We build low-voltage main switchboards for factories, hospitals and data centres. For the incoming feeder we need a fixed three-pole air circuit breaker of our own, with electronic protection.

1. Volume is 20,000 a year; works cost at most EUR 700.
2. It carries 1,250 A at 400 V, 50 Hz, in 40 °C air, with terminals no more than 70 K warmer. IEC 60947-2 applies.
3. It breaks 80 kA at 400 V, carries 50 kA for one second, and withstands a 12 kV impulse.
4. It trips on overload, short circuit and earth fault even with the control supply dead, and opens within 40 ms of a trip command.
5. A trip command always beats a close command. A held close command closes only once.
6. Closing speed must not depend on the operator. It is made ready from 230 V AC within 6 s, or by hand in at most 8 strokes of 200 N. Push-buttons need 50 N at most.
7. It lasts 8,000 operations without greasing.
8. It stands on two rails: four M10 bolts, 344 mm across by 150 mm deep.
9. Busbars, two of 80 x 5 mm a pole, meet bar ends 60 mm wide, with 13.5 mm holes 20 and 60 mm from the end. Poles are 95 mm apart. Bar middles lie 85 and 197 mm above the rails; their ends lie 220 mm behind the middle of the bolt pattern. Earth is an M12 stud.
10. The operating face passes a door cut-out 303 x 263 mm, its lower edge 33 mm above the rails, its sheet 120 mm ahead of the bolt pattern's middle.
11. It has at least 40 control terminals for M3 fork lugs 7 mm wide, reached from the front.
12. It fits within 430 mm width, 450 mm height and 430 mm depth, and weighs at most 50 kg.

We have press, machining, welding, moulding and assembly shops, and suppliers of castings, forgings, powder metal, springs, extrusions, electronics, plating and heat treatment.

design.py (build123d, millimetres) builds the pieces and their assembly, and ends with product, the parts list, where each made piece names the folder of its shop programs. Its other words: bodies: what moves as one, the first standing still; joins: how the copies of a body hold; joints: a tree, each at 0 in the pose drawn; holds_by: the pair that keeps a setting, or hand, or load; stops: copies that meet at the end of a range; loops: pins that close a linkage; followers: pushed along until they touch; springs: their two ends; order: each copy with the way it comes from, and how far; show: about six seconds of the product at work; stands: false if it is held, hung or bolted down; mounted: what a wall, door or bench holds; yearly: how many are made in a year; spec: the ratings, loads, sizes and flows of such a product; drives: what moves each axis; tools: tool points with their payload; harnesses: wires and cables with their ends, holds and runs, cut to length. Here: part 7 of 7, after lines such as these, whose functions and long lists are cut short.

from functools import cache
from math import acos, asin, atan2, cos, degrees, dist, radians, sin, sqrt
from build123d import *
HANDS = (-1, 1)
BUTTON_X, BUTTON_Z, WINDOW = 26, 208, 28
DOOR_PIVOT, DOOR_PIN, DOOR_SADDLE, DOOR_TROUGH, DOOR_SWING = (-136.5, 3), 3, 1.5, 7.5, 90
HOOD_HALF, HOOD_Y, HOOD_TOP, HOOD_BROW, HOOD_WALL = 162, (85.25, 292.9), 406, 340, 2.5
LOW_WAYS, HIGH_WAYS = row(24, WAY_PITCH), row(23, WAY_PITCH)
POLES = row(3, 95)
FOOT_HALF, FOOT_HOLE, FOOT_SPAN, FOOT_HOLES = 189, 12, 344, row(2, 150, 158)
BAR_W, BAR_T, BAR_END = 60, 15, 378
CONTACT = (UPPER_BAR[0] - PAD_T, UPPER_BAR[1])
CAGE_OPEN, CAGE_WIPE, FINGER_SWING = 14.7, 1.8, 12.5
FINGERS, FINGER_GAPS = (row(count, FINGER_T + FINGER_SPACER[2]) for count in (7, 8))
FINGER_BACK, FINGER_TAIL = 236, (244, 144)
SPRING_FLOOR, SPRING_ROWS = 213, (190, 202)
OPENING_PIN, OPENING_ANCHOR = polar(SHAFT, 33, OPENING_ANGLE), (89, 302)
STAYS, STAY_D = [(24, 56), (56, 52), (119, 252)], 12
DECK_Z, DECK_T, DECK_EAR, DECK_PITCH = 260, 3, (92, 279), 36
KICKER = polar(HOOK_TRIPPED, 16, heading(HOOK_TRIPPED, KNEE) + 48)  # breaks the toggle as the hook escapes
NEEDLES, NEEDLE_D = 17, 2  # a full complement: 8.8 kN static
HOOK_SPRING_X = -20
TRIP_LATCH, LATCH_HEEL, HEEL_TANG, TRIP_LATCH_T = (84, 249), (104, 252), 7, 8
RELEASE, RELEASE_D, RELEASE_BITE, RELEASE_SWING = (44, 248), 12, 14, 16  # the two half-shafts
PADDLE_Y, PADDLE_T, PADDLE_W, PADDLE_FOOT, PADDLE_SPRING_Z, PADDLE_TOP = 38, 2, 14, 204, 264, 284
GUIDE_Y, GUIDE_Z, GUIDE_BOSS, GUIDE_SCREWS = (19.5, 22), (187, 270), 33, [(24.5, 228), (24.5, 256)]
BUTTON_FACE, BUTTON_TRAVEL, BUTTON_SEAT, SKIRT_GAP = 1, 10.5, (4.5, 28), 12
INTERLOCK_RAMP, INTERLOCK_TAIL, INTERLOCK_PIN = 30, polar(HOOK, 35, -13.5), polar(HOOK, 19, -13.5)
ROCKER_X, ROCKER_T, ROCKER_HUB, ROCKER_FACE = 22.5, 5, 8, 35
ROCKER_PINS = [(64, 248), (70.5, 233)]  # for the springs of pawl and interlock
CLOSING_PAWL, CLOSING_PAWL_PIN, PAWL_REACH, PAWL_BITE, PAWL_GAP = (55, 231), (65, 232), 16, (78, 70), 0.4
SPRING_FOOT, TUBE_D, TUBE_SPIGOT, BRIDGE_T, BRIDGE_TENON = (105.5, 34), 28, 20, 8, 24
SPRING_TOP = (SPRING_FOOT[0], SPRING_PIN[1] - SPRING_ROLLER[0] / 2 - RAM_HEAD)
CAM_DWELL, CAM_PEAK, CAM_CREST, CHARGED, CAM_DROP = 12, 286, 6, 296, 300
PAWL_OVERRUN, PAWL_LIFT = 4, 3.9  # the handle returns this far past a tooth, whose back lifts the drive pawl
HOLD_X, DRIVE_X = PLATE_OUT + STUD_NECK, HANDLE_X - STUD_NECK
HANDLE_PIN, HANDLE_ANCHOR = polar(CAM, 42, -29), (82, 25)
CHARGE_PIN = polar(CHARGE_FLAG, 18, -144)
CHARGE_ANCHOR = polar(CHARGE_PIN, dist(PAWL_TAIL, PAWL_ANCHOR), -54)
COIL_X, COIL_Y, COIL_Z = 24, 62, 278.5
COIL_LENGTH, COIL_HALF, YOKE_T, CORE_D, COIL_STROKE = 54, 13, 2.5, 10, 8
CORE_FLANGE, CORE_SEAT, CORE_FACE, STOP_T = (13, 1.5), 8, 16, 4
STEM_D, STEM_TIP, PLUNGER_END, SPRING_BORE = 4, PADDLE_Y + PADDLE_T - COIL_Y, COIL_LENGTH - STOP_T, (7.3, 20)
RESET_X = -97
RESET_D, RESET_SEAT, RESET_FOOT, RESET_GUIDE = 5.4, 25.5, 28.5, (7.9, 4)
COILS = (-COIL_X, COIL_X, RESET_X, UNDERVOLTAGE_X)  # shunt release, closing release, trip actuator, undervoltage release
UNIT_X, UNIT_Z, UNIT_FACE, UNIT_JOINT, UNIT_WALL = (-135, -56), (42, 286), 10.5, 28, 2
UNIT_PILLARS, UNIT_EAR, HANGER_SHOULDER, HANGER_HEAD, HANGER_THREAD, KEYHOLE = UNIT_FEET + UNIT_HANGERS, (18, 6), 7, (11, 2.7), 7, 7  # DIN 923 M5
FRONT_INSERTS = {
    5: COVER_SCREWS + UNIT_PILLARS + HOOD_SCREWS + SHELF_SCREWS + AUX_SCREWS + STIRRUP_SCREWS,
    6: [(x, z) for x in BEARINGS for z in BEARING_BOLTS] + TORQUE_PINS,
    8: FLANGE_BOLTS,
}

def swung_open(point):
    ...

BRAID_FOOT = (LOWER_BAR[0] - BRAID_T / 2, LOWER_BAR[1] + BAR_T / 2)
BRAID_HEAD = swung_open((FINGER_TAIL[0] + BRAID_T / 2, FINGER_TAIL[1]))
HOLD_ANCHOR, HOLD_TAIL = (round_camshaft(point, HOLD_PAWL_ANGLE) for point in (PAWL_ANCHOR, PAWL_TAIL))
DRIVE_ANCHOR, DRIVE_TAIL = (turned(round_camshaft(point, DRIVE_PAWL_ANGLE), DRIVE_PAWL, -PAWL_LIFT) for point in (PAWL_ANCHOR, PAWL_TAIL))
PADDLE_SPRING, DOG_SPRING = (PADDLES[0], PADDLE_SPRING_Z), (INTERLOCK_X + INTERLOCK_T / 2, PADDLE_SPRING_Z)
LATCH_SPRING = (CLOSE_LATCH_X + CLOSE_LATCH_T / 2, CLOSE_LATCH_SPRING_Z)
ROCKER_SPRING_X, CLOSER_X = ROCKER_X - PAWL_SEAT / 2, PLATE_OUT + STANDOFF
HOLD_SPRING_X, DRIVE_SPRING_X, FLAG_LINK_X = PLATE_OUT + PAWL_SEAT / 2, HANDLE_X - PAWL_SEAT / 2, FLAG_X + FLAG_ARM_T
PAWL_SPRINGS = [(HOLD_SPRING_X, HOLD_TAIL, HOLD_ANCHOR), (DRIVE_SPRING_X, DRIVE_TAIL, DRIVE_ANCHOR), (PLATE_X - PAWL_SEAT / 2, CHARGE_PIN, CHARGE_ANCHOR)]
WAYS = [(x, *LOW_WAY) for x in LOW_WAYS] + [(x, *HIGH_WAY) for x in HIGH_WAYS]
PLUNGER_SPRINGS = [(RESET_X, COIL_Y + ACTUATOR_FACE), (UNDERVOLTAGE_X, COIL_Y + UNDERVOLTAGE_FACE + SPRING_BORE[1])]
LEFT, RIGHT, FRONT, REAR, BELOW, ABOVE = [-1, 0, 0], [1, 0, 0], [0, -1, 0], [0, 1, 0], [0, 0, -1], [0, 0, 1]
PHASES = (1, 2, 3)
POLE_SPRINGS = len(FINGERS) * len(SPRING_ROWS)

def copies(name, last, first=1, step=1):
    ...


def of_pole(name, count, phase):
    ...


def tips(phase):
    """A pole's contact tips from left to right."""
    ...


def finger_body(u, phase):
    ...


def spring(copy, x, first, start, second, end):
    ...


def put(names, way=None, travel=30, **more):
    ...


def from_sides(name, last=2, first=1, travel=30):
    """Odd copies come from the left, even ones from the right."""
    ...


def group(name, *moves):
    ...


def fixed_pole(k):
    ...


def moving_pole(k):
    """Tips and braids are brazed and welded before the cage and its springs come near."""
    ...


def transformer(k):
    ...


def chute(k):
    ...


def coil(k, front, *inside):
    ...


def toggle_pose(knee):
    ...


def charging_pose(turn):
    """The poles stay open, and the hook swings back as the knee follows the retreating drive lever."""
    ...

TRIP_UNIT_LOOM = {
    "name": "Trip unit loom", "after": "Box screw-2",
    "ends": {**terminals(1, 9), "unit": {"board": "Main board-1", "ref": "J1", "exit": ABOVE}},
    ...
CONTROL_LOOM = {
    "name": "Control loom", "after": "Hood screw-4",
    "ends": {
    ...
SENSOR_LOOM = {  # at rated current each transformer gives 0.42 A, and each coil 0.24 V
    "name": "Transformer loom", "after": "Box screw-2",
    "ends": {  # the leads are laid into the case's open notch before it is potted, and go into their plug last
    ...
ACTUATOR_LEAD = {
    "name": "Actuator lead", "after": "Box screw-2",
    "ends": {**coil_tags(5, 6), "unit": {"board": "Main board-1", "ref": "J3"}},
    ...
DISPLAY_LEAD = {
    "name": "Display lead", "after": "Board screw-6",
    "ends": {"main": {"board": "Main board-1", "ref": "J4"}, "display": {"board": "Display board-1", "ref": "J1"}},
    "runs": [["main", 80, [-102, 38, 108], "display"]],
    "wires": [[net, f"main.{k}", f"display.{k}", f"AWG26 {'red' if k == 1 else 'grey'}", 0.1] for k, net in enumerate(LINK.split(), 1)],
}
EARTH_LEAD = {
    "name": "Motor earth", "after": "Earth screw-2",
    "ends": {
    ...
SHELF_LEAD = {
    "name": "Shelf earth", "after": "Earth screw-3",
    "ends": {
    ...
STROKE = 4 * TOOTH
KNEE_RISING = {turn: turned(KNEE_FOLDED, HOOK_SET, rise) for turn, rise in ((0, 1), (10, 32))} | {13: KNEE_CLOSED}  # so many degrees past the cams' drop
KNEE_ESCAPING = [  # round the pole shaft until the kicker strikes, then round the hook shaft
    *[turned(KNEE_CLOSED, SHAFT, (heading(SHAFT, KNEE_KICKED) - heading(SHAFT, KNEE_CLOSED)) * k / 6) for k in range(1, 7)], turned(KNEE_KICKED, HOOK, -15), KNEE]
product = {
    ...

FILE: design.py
    "followers": [
        {"joint": "drive lever", "between": ["Cam roller-1", "Charging cam-1"], "toward": 1},
        {"joint": "spring ram", "between": ["Spring ram-1", "Spring roller-1"], "toward": -1},
        *[{"joint": f"fingers {k}", "between": [tips(k)[-2], f"Fixed contact-{2 * k}"], "toward": -1} for k in PHASES],
        *[{"joint": f"arcing finger {k}", "between": [f"Arcing tip-{k}", f"Arcing contact-{k}"], "toward": -1} for k in PHASES],
        {"joint": "drive pawl", "between": ["Pawl-2", "Drive ratchet-1"], "toward": 1},
        {"joint": "holding pawl", "between": ["Pawl-1", "Holding ratchet-1"], "toward": 1},
        {"joint": "trip latch", "between": ["Trip latch-1", "Latch roller-1"], "toward": -1},
        {"joint": "closing latch", "between": ["Closing latch-1", "Stop arm-1"], "toward": -1},
        {"joint": "trip shaft", "between": ["Trip paddle-1", "Open button-1", "Release plunger-1", "Actuator striker-1", "Undervoltage plunger-1"], "toward": -1},
        {"joint": "reset button", "between": ["Reset button-1", "Actuator striker-1"], "toward": -1},
        {"joint": "closing rocker", "between": ["Closing rocker-1", "Close button-1", "Release plunger-2"], "toward": -1},
        {"joint": "interlock", "between": ["Interlock lever-1", "Trip paddle-1", "Interlock crank-1"], "toward": 1},
        {"joint": "closing pawl", "between": ["Closing pawl-1", "Interlock lever-1"], "toward": 1},
        {"joint": "closing shaft", "between": ["Closing dog-1", "Closing pawl-1"], "toward": -1},
        {"joint": "charge flag", "between": ["Charge flag-1", "Stop arm-1"], "toward": 1},
        {"joint": "auxiliary plunger", "between": ["Auxiliary plunger-1", "Pole crank-7"], "toward": 1},
        {"joint": "damper", "between": ["Damper rod-1", "Pole crank-6"], "toward": 1},
        {"joint": "limit plunger", "between": ["Limit plunger-1", "Switch cam-1"], "toward": 1},
    ],
    "springs": [
        spring("Closing spring-1", 0, "frame", SPRING_FOOT, "spring ram", SPRING_TOP),
        *[spring(f"Opening spring-{k}", hand * HOLD_X, "pole shaft", OPENING_PIN, "frame", OPENING_ANCHOR) for k, hand in zip((1, 2), HANDS)],
        *[spring(name, x + u, f"cage {k}", swung_open((SPRING_FLOOR, z)), finger_body(u, k), swung_open((FINGER_BACK, z)))
          for k, x in zip(PHASES, POLES) for name, (u, z) in zip(of_pole("Contact spring", POLE_SPRINGS, k), [(u, z) for u in FINGERS for z in SPRING_ROWS])],
        *[spring(name, x + u, "frame", BRAID_FOOT, finger_body(u, k), BRAID_HEAD) for k, x in zip(PHASES, POLES) for name, u in zip(of_pole("Braid", len(FINGERS), k), FINGERS)],
        spring("Hook spring-1", HOOK_SPRING_X, "hook", KICKER, "frame", STAYS[2]),
        {"copy": "Handle spring-1", "from": ["handle", [DRIVE_X, *HANDLE_PIN]], "to": ["frame", [HOLD_X, *HANDLE_ANCHOR]]},
        spring("Pawl spring-1", HOLD_SPRING_X, "holding pawl", HOLD_TAIL, "frame", HOLD_ANCHOR),
        spring("Pawl spring-2", DRIVE_SPRING_X, "drive pawl", DRIVE_TAIL, "handle", DRIVE_ANCHOR),
        spring("Pawl spring-3", PAWL_SPRINGS[2][0], "charge flag", CHARGE_PIN, "frame", CHARGE_ANCHOR),
        spring("Closing pawl spring-1", ROCKER_SPRING_X, "closing pawl", CLOSING_PAWL_PIN, "closing rocker", ROCKER_PINS[0]),
        spring("Interlock spring-1", ROCKER_SPRING_X, "interlock", INTERLOCK_PIN, "closing rocker", ROCKER_PINS[1]),
        *[spring(name, x, body, (y, z), "frame", (GUIDE_Y[1], z)) for name, body, y, (x, z) in (
            ("Return spring-1", "trip shaft", PADDLE_Y, PADDLE_SPRING), ("Dog spring-1", "closing shaft", ROCKER_FACE, DOG_SPRING), ("Latch spring-1", "closing latch", PADDLE_Y, LATCH_SPRING))],
        spring("Reset spring-1", RESET_X, "frame", (UNIT_FACE + UNIT_WALL, COIL_Z), "reset button", (RESET_SEAT, COIL_Z)),
        spring("Heel spring-1", 0, "trip latch", LATCH_HEEL, "frame", (LATCH_HEEL[0], DECK_Z)),
        *[spring(name, x, "frame", (COIL_Y + CORE_SEAT, COIL_Z), body, (COIL_Y + CORE_FACE + COIL_STROKE, COIL_Z)) for name, body,
            x in zip(copies("Plunger spring", 2), ("shunt plunger", "closing plunger"), COILS)],
        *[spring(name, x, "frame", (y, COIL_Z), body, (y - SPRING_BORE[1], COIL_Z)) for name, body,
            (x, y) in zip(("Actuator spring-1", "Undervoltage spring-1"), ("trip actuator", "undervoltage plunger"), PLUNGER_SPRINGS)],
        *[spring(name, hand * BUTTON_X, "frame", (BUTTON_SEAT[1], BUTTON_Z), body, (BUTTON_SEAT[0], BUTTON_Z)) for name, body,
            hand in zip(copies("Button spring", 2), ("open button", "close button"), HANDS)],
    ],
    # Main circuit, 400 V 1250 A: upper terminal, fixed contact, seven fingers, a braid welded to each, lower terminal.
    # Earth: M12 bolt, bracket, side plate, strap, mechanism; wires from the right plate to the motor, and from the left one to the releases' shelf.
    "harnesses": [TRIP_UNIT_LOOM, CONTROL_LOOM, SENSOR_LOOM, ACTUATOR_LEAD, DISPLAY_LEAD, EARTH_LEAD, SHELF_LEAD],
    # charging takes 12 N m with friction; handle and spring overrun the motor through its freewheel
    "drives": [{"joint": "camshaft", "by": ["Motor case-1", "Motor output-1"], "rated": 25, "peak": 50, "speed": 72, "brake": True}],

    "tools": [{"on": "Finger tip-11", "at": [0, *swung_open(CONTACT)], "payload_kg": 0}],
    "stands": False,
    "mounted": ["Left bracket-1", "Right bracket-1"],
    "order": [
        # poles and housing
        put("Rear housing-1"), put(copies("Rear insert", 5), REAR, 40), put(copies("Lid insert", 12, 7), ABOVE),
        *[step for k in PHASES for step in (fixed_pole(k), put(f"@fixed pole {k}", FRONT, 130), *moving_pole(k), put(f"@moving pole {k}", FRONT, 130))],
        put(copies("Terminal washer", 12), REAR, 140), put(copies("Terminal bolt", 12), REAR, 140),
        *[step for k in PHASES for step in (*transformer(k), put(f"@transformer {k}", REAR, 110))],
        put(copies("Transformer screw", 3), REAR, 120),
        group(
            "front half", put("Front housing-1"),
            put([name for d, spots in FRONT_INSERTS.items() for name in copies(f"Front insert M{d}", len(spots))] + copies("Front insert M3", 2) + copies("Buffer",
                2) + copies("Tie mount", 6, 5), FRONT),
            put(copies("Tie insert", 10), REAR), put(copies("Lid insert", 6), ABOVE), *from_sides("Side insert", 6), *from_sides("Bracket insert")),
        put("@front half", FRONT, 160), put(copies("Tie washer", 10), REAR, 130), put(copies("Upper tie bolt", 2) + copies("Lower tie bolt", 4) + copies("Inner tie bolt", 4), REAR, 130),
        # pole shaft
        group(
            "pole shaft", put("Pole shaft-1"),
            *[put(name, LEFT, 140) for name in ("Pole crank-3", "Flag crank-1", "Spring crank-1", "Pole crank-2", "Pole crank-1")],
            *[put(name, RIGHT, 140) for name in ("Pole crank-4", "Interlock crank-1", "Spring crank-2", "Pole crank-5", "Pole crank-6", "Pole crank-7")],
            put("Flag stud-2", path=[[8, 0, 0], [0, -50, 0]])),
        put(copies("Bearing half", 4), FRONT, 40), put("@pole shaft", FRONT, 40), put(copies("Bearing half", 8, 5), FRONT, 40), put(copies("Bearing screw", 8), FRONT, 70),
        put("Spring stud-1", path=[[8, 0, 0], [0, -50, 0]]), put("Spring stud-2", path=[[-8, 0, 0], [0, -50, 0]]),
        put("Link pin-1", LEFT, 80), put("Link pin-2", RIGHT, 80), put(copies("Crank clip", 2) + copies("Crank clip", 6, 5), FRONT, 40),
        # mechanism
        group("camshaft", put("Camshaft-1"), *from_sides("Charging cam", travel=90), put("Cam clip-1", LEFT, 40)),
        group("interlock", put("Interlock lever-1"), put("Pawl pin-5", RIGHT)),
        group(
            "toggle", put(["Hook shaft-1", "Latch pin-1", "Kicker pin-1"]), put("Latch roller-1", RIGHT), *[put(copies("Latch needle", NEEDLES, k, 3), RIGHT) for k in (1, 2, 3)],
            *from_sides("Trip hook", travel=50), put(["Toggle pin-1", "Knee pin-1"], RIGHT, 80),
            *[put(name, RIGHT, 50) for name in ("Hook spacer-1", "@interlock", "Interlock spacer-1")],
            *from_sides("Upper link", travel=50), *from_sides("Lower link", travel=50), *from_sides("Knee roller", travel=50), put(copies("Hook clip", 2) + copies("Knee clip", 2), FRONT, 70)),
        group("closing spring", put("Spring bridge-1"), put("Spring tube-1", ABOVE), put("Closing spring-1", ABOVE, 80), put("Spring ram-1", ABOVE, 90)),
        group("trip latch", put("Latch shaft-1"), put("Trip latch-1", RIGHT, 60), *from_sides("Latch spacer", travel=50), put("Heel spring-1", ABOVE)),
        group("charge flag", put("Charge flag-1"), put("Pawl pin-9", RIGHT)),
        group("closing latch", put("Closing latch-1"), put("Latch peg-1", FRONT)),
        *[step for k in (1, 2) for step in coil(k, f"Coil core-{k}", f"Plunger spring-{k}", f"Release plunger-{k}", f"Plunger bush-{k}")],
        group("closing pawl", put("Closing pawl-1"), put("Pawl pin-6", RIGHT)),
        group(
            "closing shaft", put("Closing rocker-1"), put(["Pawl stud-3", *copies("Pawl pin", 8, 7)], LEFT), put("@closing pawl", LEFT), put("Pawl clip-3", BELOW),
            put("Closing pawl spring-1", REAR), put("Closing half shaft-1", RIGHT), put("Closing dog-1", LEFT)),
        group(
            "deck", put("Deck-1"), put("Shaft bearer-1", BELOW), put(copies("Bearer screw", 2), ABOVE), put("@coil 1", ABOVE), put("@coil 2", ABOVE), put(copies("Release screw", 4), ABOVE, 40),
            put("Trip half shaft-1", LEFT, 60), put("@closing shaft", RIGHT, 40)),
        group("left plate", put("Left plate-1"), put("Cam bush-1", RIGHT), put("Spring stud-3", LEFT)),
        group("right plate", put("Right plate-1"), put(["Cam bush-2", "Pawl stud-4", "Pawl pin-10"], LEFT), put([*copies("Spring stud", 5, 4), "Pawl pin-1", "Pawl stud-1", "Handle stop-1"], RIGHT), put("Stop screw-1", LEFT)),
        group(
            "mechanism", put(["Lever shaft-1", "Roller pin-1", "Spring pin-1"]), put(["Spring roller-1", "Lever buffer-1"], RIGHT, 70), put(copies("Spring clip", 2), REAR), *from_sides("Drive lever"),
            *from_sides("Cam roller"), put(copies("Roller clip", 2), FRONT, 40), put("@camshaft", [0, 0.1, -1], 90),
            put("@closing spring", BELOW, 90),
            put("Contact flag-1", LEFT, 50), put("Flag stud-1", RIGHT, 160), put("Flag spacer-1", RIGHT, 100), put("@toggle", ABOVE, 100), put("@charge flag", RIGHT, 100),
            put("Stop arm-1", RIGHT, 90), put("@closing latch", RIGHT, 80), put("Latch washer-1", RIGHT, 80), put("@deck", ABOVE, 60), put("@trip latch", REAR, 100), put(copies("Stay", 3), LEFT, 100), put("Hook spring-1", LEFT, 50),
            put("@left plate", LEFT, 70), put("@right plate", RIGHT, 80), *from_sides("Stay screw", 6, travel=80), put(copies("Deck screw", 2), LEFT, 80), put(copies("Deck standoff", 2), RIGHT, 80),
            put("Switch cam-1", LEFT, 60), put("Switch clip-1", BELOW, 120), put(["Limit switch-1", "Limit plunger-1"], LEFT, 60), put(copies("Limit screw", 2) + copies("Tie mount", 2), LEFT, 60),
            put("Trip paddle-1", FRONT, 40), put(copies("Paddle screw", 2), FRONT, 50), put("Interlock spring-1", REAR, 70), put(["Pawl clip-4", "Pawl spring-3"], REAR, 50)),
        put("@mechanism", FRONT, 60), put("Toggle pin-2", path=[[66, 0, 0], [0, -130, 0]]), put(copies("Crank clip", 4, 3), FRONT, 12),
        *from_sides("Earth strap", travel=120), put(copies("Flange bolt", 4), FRONT, 150),
        put("Flag link-1", path=[[4, 0, 0], [0, -120, 0]]), put(copies("Flag clip", 2), FRONT, 30), *from_sides("Opening spring", travel=120),
        group("buttons", put("Button guide-1"), put(copies("Button spring", 2), FRONT), put(["Open button-1", "Close button-1"], FRONT, 40),
            put(copies("Button clip", 2), ABOVE, 70), put(["Return spring-1", "Dog spring-1", "Latch spring-1"], REAR)),
        group("damper", put(["Damper body-1", "Damper rod-1"]), put("Damper nut-1", REAR), put("Damper stirrup-1", REAR), put("Damper nut-2", REAR, 60)),
        put("@damper", FRONT, 150), put(copies("Stirrup screw", 2), FRONT, 150),
        put("@buttons", FRONT, 40), put("Handle guard-1", FRONT, 50), *from_sides("Guide screw", 4, travel=130),
        # charging lever and motor
        put("Earth lock washer-1", RIGHT, 120), put("Earth screw-1", RIGHT, 120),
        group("holding pawl", put("Pawl-1"), put("Pawl pin-3", LEFT)), group("drive pawl", put("Pawl-2"), put("Pawl pin-4", RIGHT)),
        group(
            "handle", put("Handle arm-1"), put(["Pawl stud-2", "Spring stud-6", "Pawl pin-2"], LEFT), put("@drive pawl", LEFT), put("Pawl clip-2", REAR, 50), put("Pawl spring-2", ABOVE),
            put("Handle grip-1", FRONT, 50), put(copies("Grip pin", 2), RIGHT)),
        put("Holding ratchet-1", RIGHT, 120), put("@holding pawl", RIGHT, 120), put("Pawl clip-1", FRONT, 70), put("Pawl spring-1", BELOW, 60),
        *[put(name, RIGHT, 120) for name in ("Drive ratchet-1", "Handle hub-1", "Handle spring-1", "@handle", "Handle washer-1", *copies("Drag disc", 2))], put("Handle clip-1", BELOW, 120),
        group("motor", put(["Motor case-1", "Motor output-1"]), put(copies("Torque bush", 2), REAR)),
        put("@motor", RIGHT, 90), put(copies("Motor screw", 2), FRONT, 150), put("Tie mount-3", RIGHT, 50),
        *[put(name, path=[[-10, 0, 0], [0, 0, -110]]) for name in ("Earth lock washer-2", "Earth screw-2")],
        put("Closing board-1", path=[[4, 0, 0], [0, 0, 90]]), put(copies("Standoff screw", 2), RIGHT, 90),
        put(["Auxiliary switch-1", "Auxiliary plunger-1"], ABOVE, 90), put([*copies("Switch screw", 2), "Tie mount-4"], FRONT, 150),
        # trip actuator and undervoltage release
        group("magnet", put("Coil stop-1"), put("Actuator magnet-1", FRONT), put("Actuator pole-1", FRONT)),
        *coil(3, "Plunger bush-3", "Actuator plunger-1", "Actuator spring-1", "@magnet"),
        *coil(4, "Plunger bush-4", "Undervoltage plunger-1", "Undervoltage spring-1", "Undervoltage core-1"),
        group("actuator", put("Actuator shelf-1"), put(["@coil 3", "@coil 4"], ABOVE), put(copies("Coil screw", 4), BELOW), put("Actuator striker-1", FRONT), put(copies("Edge clip", 2), LEFT)),
        put("Earth lock washer-3", LEFT, 120), put("Earth screw-3", LEFT, 120),
        put("@actuator", ABOVE, 90), put(copies("Shelf screw", 2), FRONT, 30), put("Undervoltage board-1", FRONT, 150), put(copies("Undervoltage screw", 2), FRONT, 150),
        put("Earth lock washer-4", ABOVE, 70), put("Earth screw-4", ABOVE, 70),
        # chutes and hood
        *[step for k in PHASES for step in (chute(k), put(f"@chute {k}", ABOVE, 90))], put(copies("Chute lid", 3), ABOVE), put(copies("Lid screw", 12), ABOVE),
        group("terminal strip", put("Terminal strip-1"), put(copies("Short blade", len(LOW_WAYS)) + copies("Long blade", len(HIGH_WAYS)), ABOVE, 60), put(copies("Clamp screw", len(WAYS)), FRONT)),
        group("hood", put("Hood-1"), put("@terminal strip", FRONT), put(copies("Strip washer", 2), FRONT), put(copies("Strip nut", 2), BELOW, 100), put(copies("Strip screw", 2), FRONT, 40)),
        put("@hood", ABOVE, 40), put(copies("Hood screw", 2), FRONT, 150), put(copies("Hood screw", 4, 3), REAR, 100),
        # trip unit
        group("display board", put("Display board-1"), put("Display-1", FRONT)),
        group(
            "bezel", put("Trip unit bezel-1"), put("Keypad-1", REAR), put("@display board", REAR), put(copies("Board screw", 10, 7), REAR),
            put("Reset spring-1", REAR), put("Reset button-1", REAR)),
        group(
            "trip unit", put("Trip unit box-1"), put("Tie mount-7", REAR), put(copies("Box insert", 2), FRONT), put("Main board-1", FRONT, 60), put(copies("Board screw", 6), FRONT, 70),
            put("@bezel", FRONT), put(copies("Bezel screw", 4), REAR, 60), put("Key cover-1", FRONT), put(copies("Seal screw", 2), FRONT)),
        put(copies("Pillar", 8), FRONT, 150), put(copies("Hanger screw", 2), FRONT, 80), put("@trip unit", path=[[0, 0, KEYHOLE], [0, -70, 0]]), put(copies("Box screw", 2), FRONT, 80),
        # side plates, brackets and cover
        *from_sides("Side plate"), *from_sides("Side screw", 6), put(copies("Bracket nut", 2), BELOW, 8), *from_sides("Bracket spacer"),
        group("left bracket", put("Left bracket-1"), put("Earth bolt-1", RIGHT, 40), *[put(name, LEFT, 40) for name in ("Earth washer-1", "Earth spring washer-1", "Earth nut-1", "Earth nut-2")]),
        put("@left bracket", LEFT), put("Right bracket-1", RIGHT), *from_sides("Bracket washer"), *from_sides("Bracket spring washer"),
        *from_sides("Upper bracket bolt", travel=60), *from_sides("Lower bracket bolt", travel=60),
        put("Terminal shroud-1", FRONT, 90), put(copies("Shroud nut", 2), path=[[0, 0, -40], [0, -100, 0]]), put(copies("Shroud screw", 2), FRONT, 100),
        put("Front cover-1", FRONT, 140), put(copies("Cover screw", 4) + ["Rating label-1", "Warning label-1"], FRONT, 80), put("Door-1", FRONT),
    ],
    "show": [
        {"move": {"handle": PAWL_OVERRUN}, "seconds": 0.1, "steady": True},
        *[{"move": {"handle": PAWL_OVERRUN + STROKE * k / 3, **charging_pose(STROKE * k / 3), "door": DOOR_SWING * k / 3}, "seconds": 0.2, "steady": True} for k in (1, 2, 3)],
        {"move": {"handle": 0}, "seconds": 0.4},
        {"move": {"handle": PAWL_OVERRUN + STROKE, **charging_pose(2 * STROKE)}, "seconds": 0.6},
        {"move": {"handle": 0, "door": 0}, "seconds": 0.4},
        *[{"move": charging_pose(turn), "seconds": 0.5, "steady": True} for turn in (134, 172, 210, 248, CAM_PEAK, CHARGED)],
        *[{"move": {button: travel}, "seconds": 0.2} for button, travel in (("open button", BUTTON_TRAVEL), ("close button", BUTTON_TRAVEL), ("close button", 0), ("open button", 0))],
        {"move": {"close button": BUTTON_TRAVEL}, "seconds": 0.3},
        *[{"move": {"camshaft": CAM_DROP + turn, **toggle_pose(knee)}, "seconds": 0.15, "steady": True} for turn, knee in KNEE_RISING.items()],
        {"move": {"camshaft": 360}, "seconds": 0.5, "steady": True},
        {"move": {"close button": 0}, "seconds": 0.2},
        {"move": {"trip actuator": COIL_STROKE}, "seconds": 0.3},
        *[{"move": toggle_pose(knee), "seconds": 0.1, "steady": True} for knee in KNEE_ESCAPING],
        {"move": {"trip actuator": 0}, "seconds": 0.3},
    ],
    "spec": {
        "grams": 42000,
        "volts": 400, "amps": 1250, "hz": 50, "ka": 80, "bil_kv": 12, "watts_lost": 110, "cooling": "AN",  # cages, linkage, latch and trip actuator are sized for the first peak of the 80 kA
        "work": [
            {"drive": "open button", "by": "finger", "out": "trip shaft", "travel": RELEASE_BITE},
            {"drive": "close button", "by": "finger", "out": "closing shaft", "travel": RELEASE_BITE},
            *[{"drive": plunger, "by": "spring", "out": "trip shaft", "travel": RELEASE_BITE} for plunger in ("trip actuator", "undervoltage plunger")],
            {"drive": "pole shaft", "by": "spring", "out": "cage 2", "travel": CAGE_OPEN + CAGE_WIPE}],
        "loads": [{"joint": "handle", "newtons": 250}, {"joint": "open button", "newtons": 50}, {"joint": "close button", "newtons": 50}],
        "size": [2 * FOOT_HALF, BAR_END, HOOD_TOP],
        "mates": [*[[f"{name}-{k}", "bar end 60"] for name in ("Upper terminal", "Lower terminal") for k in PHASES], ["Earth bolt-1", "stud M12"]],
    },
}
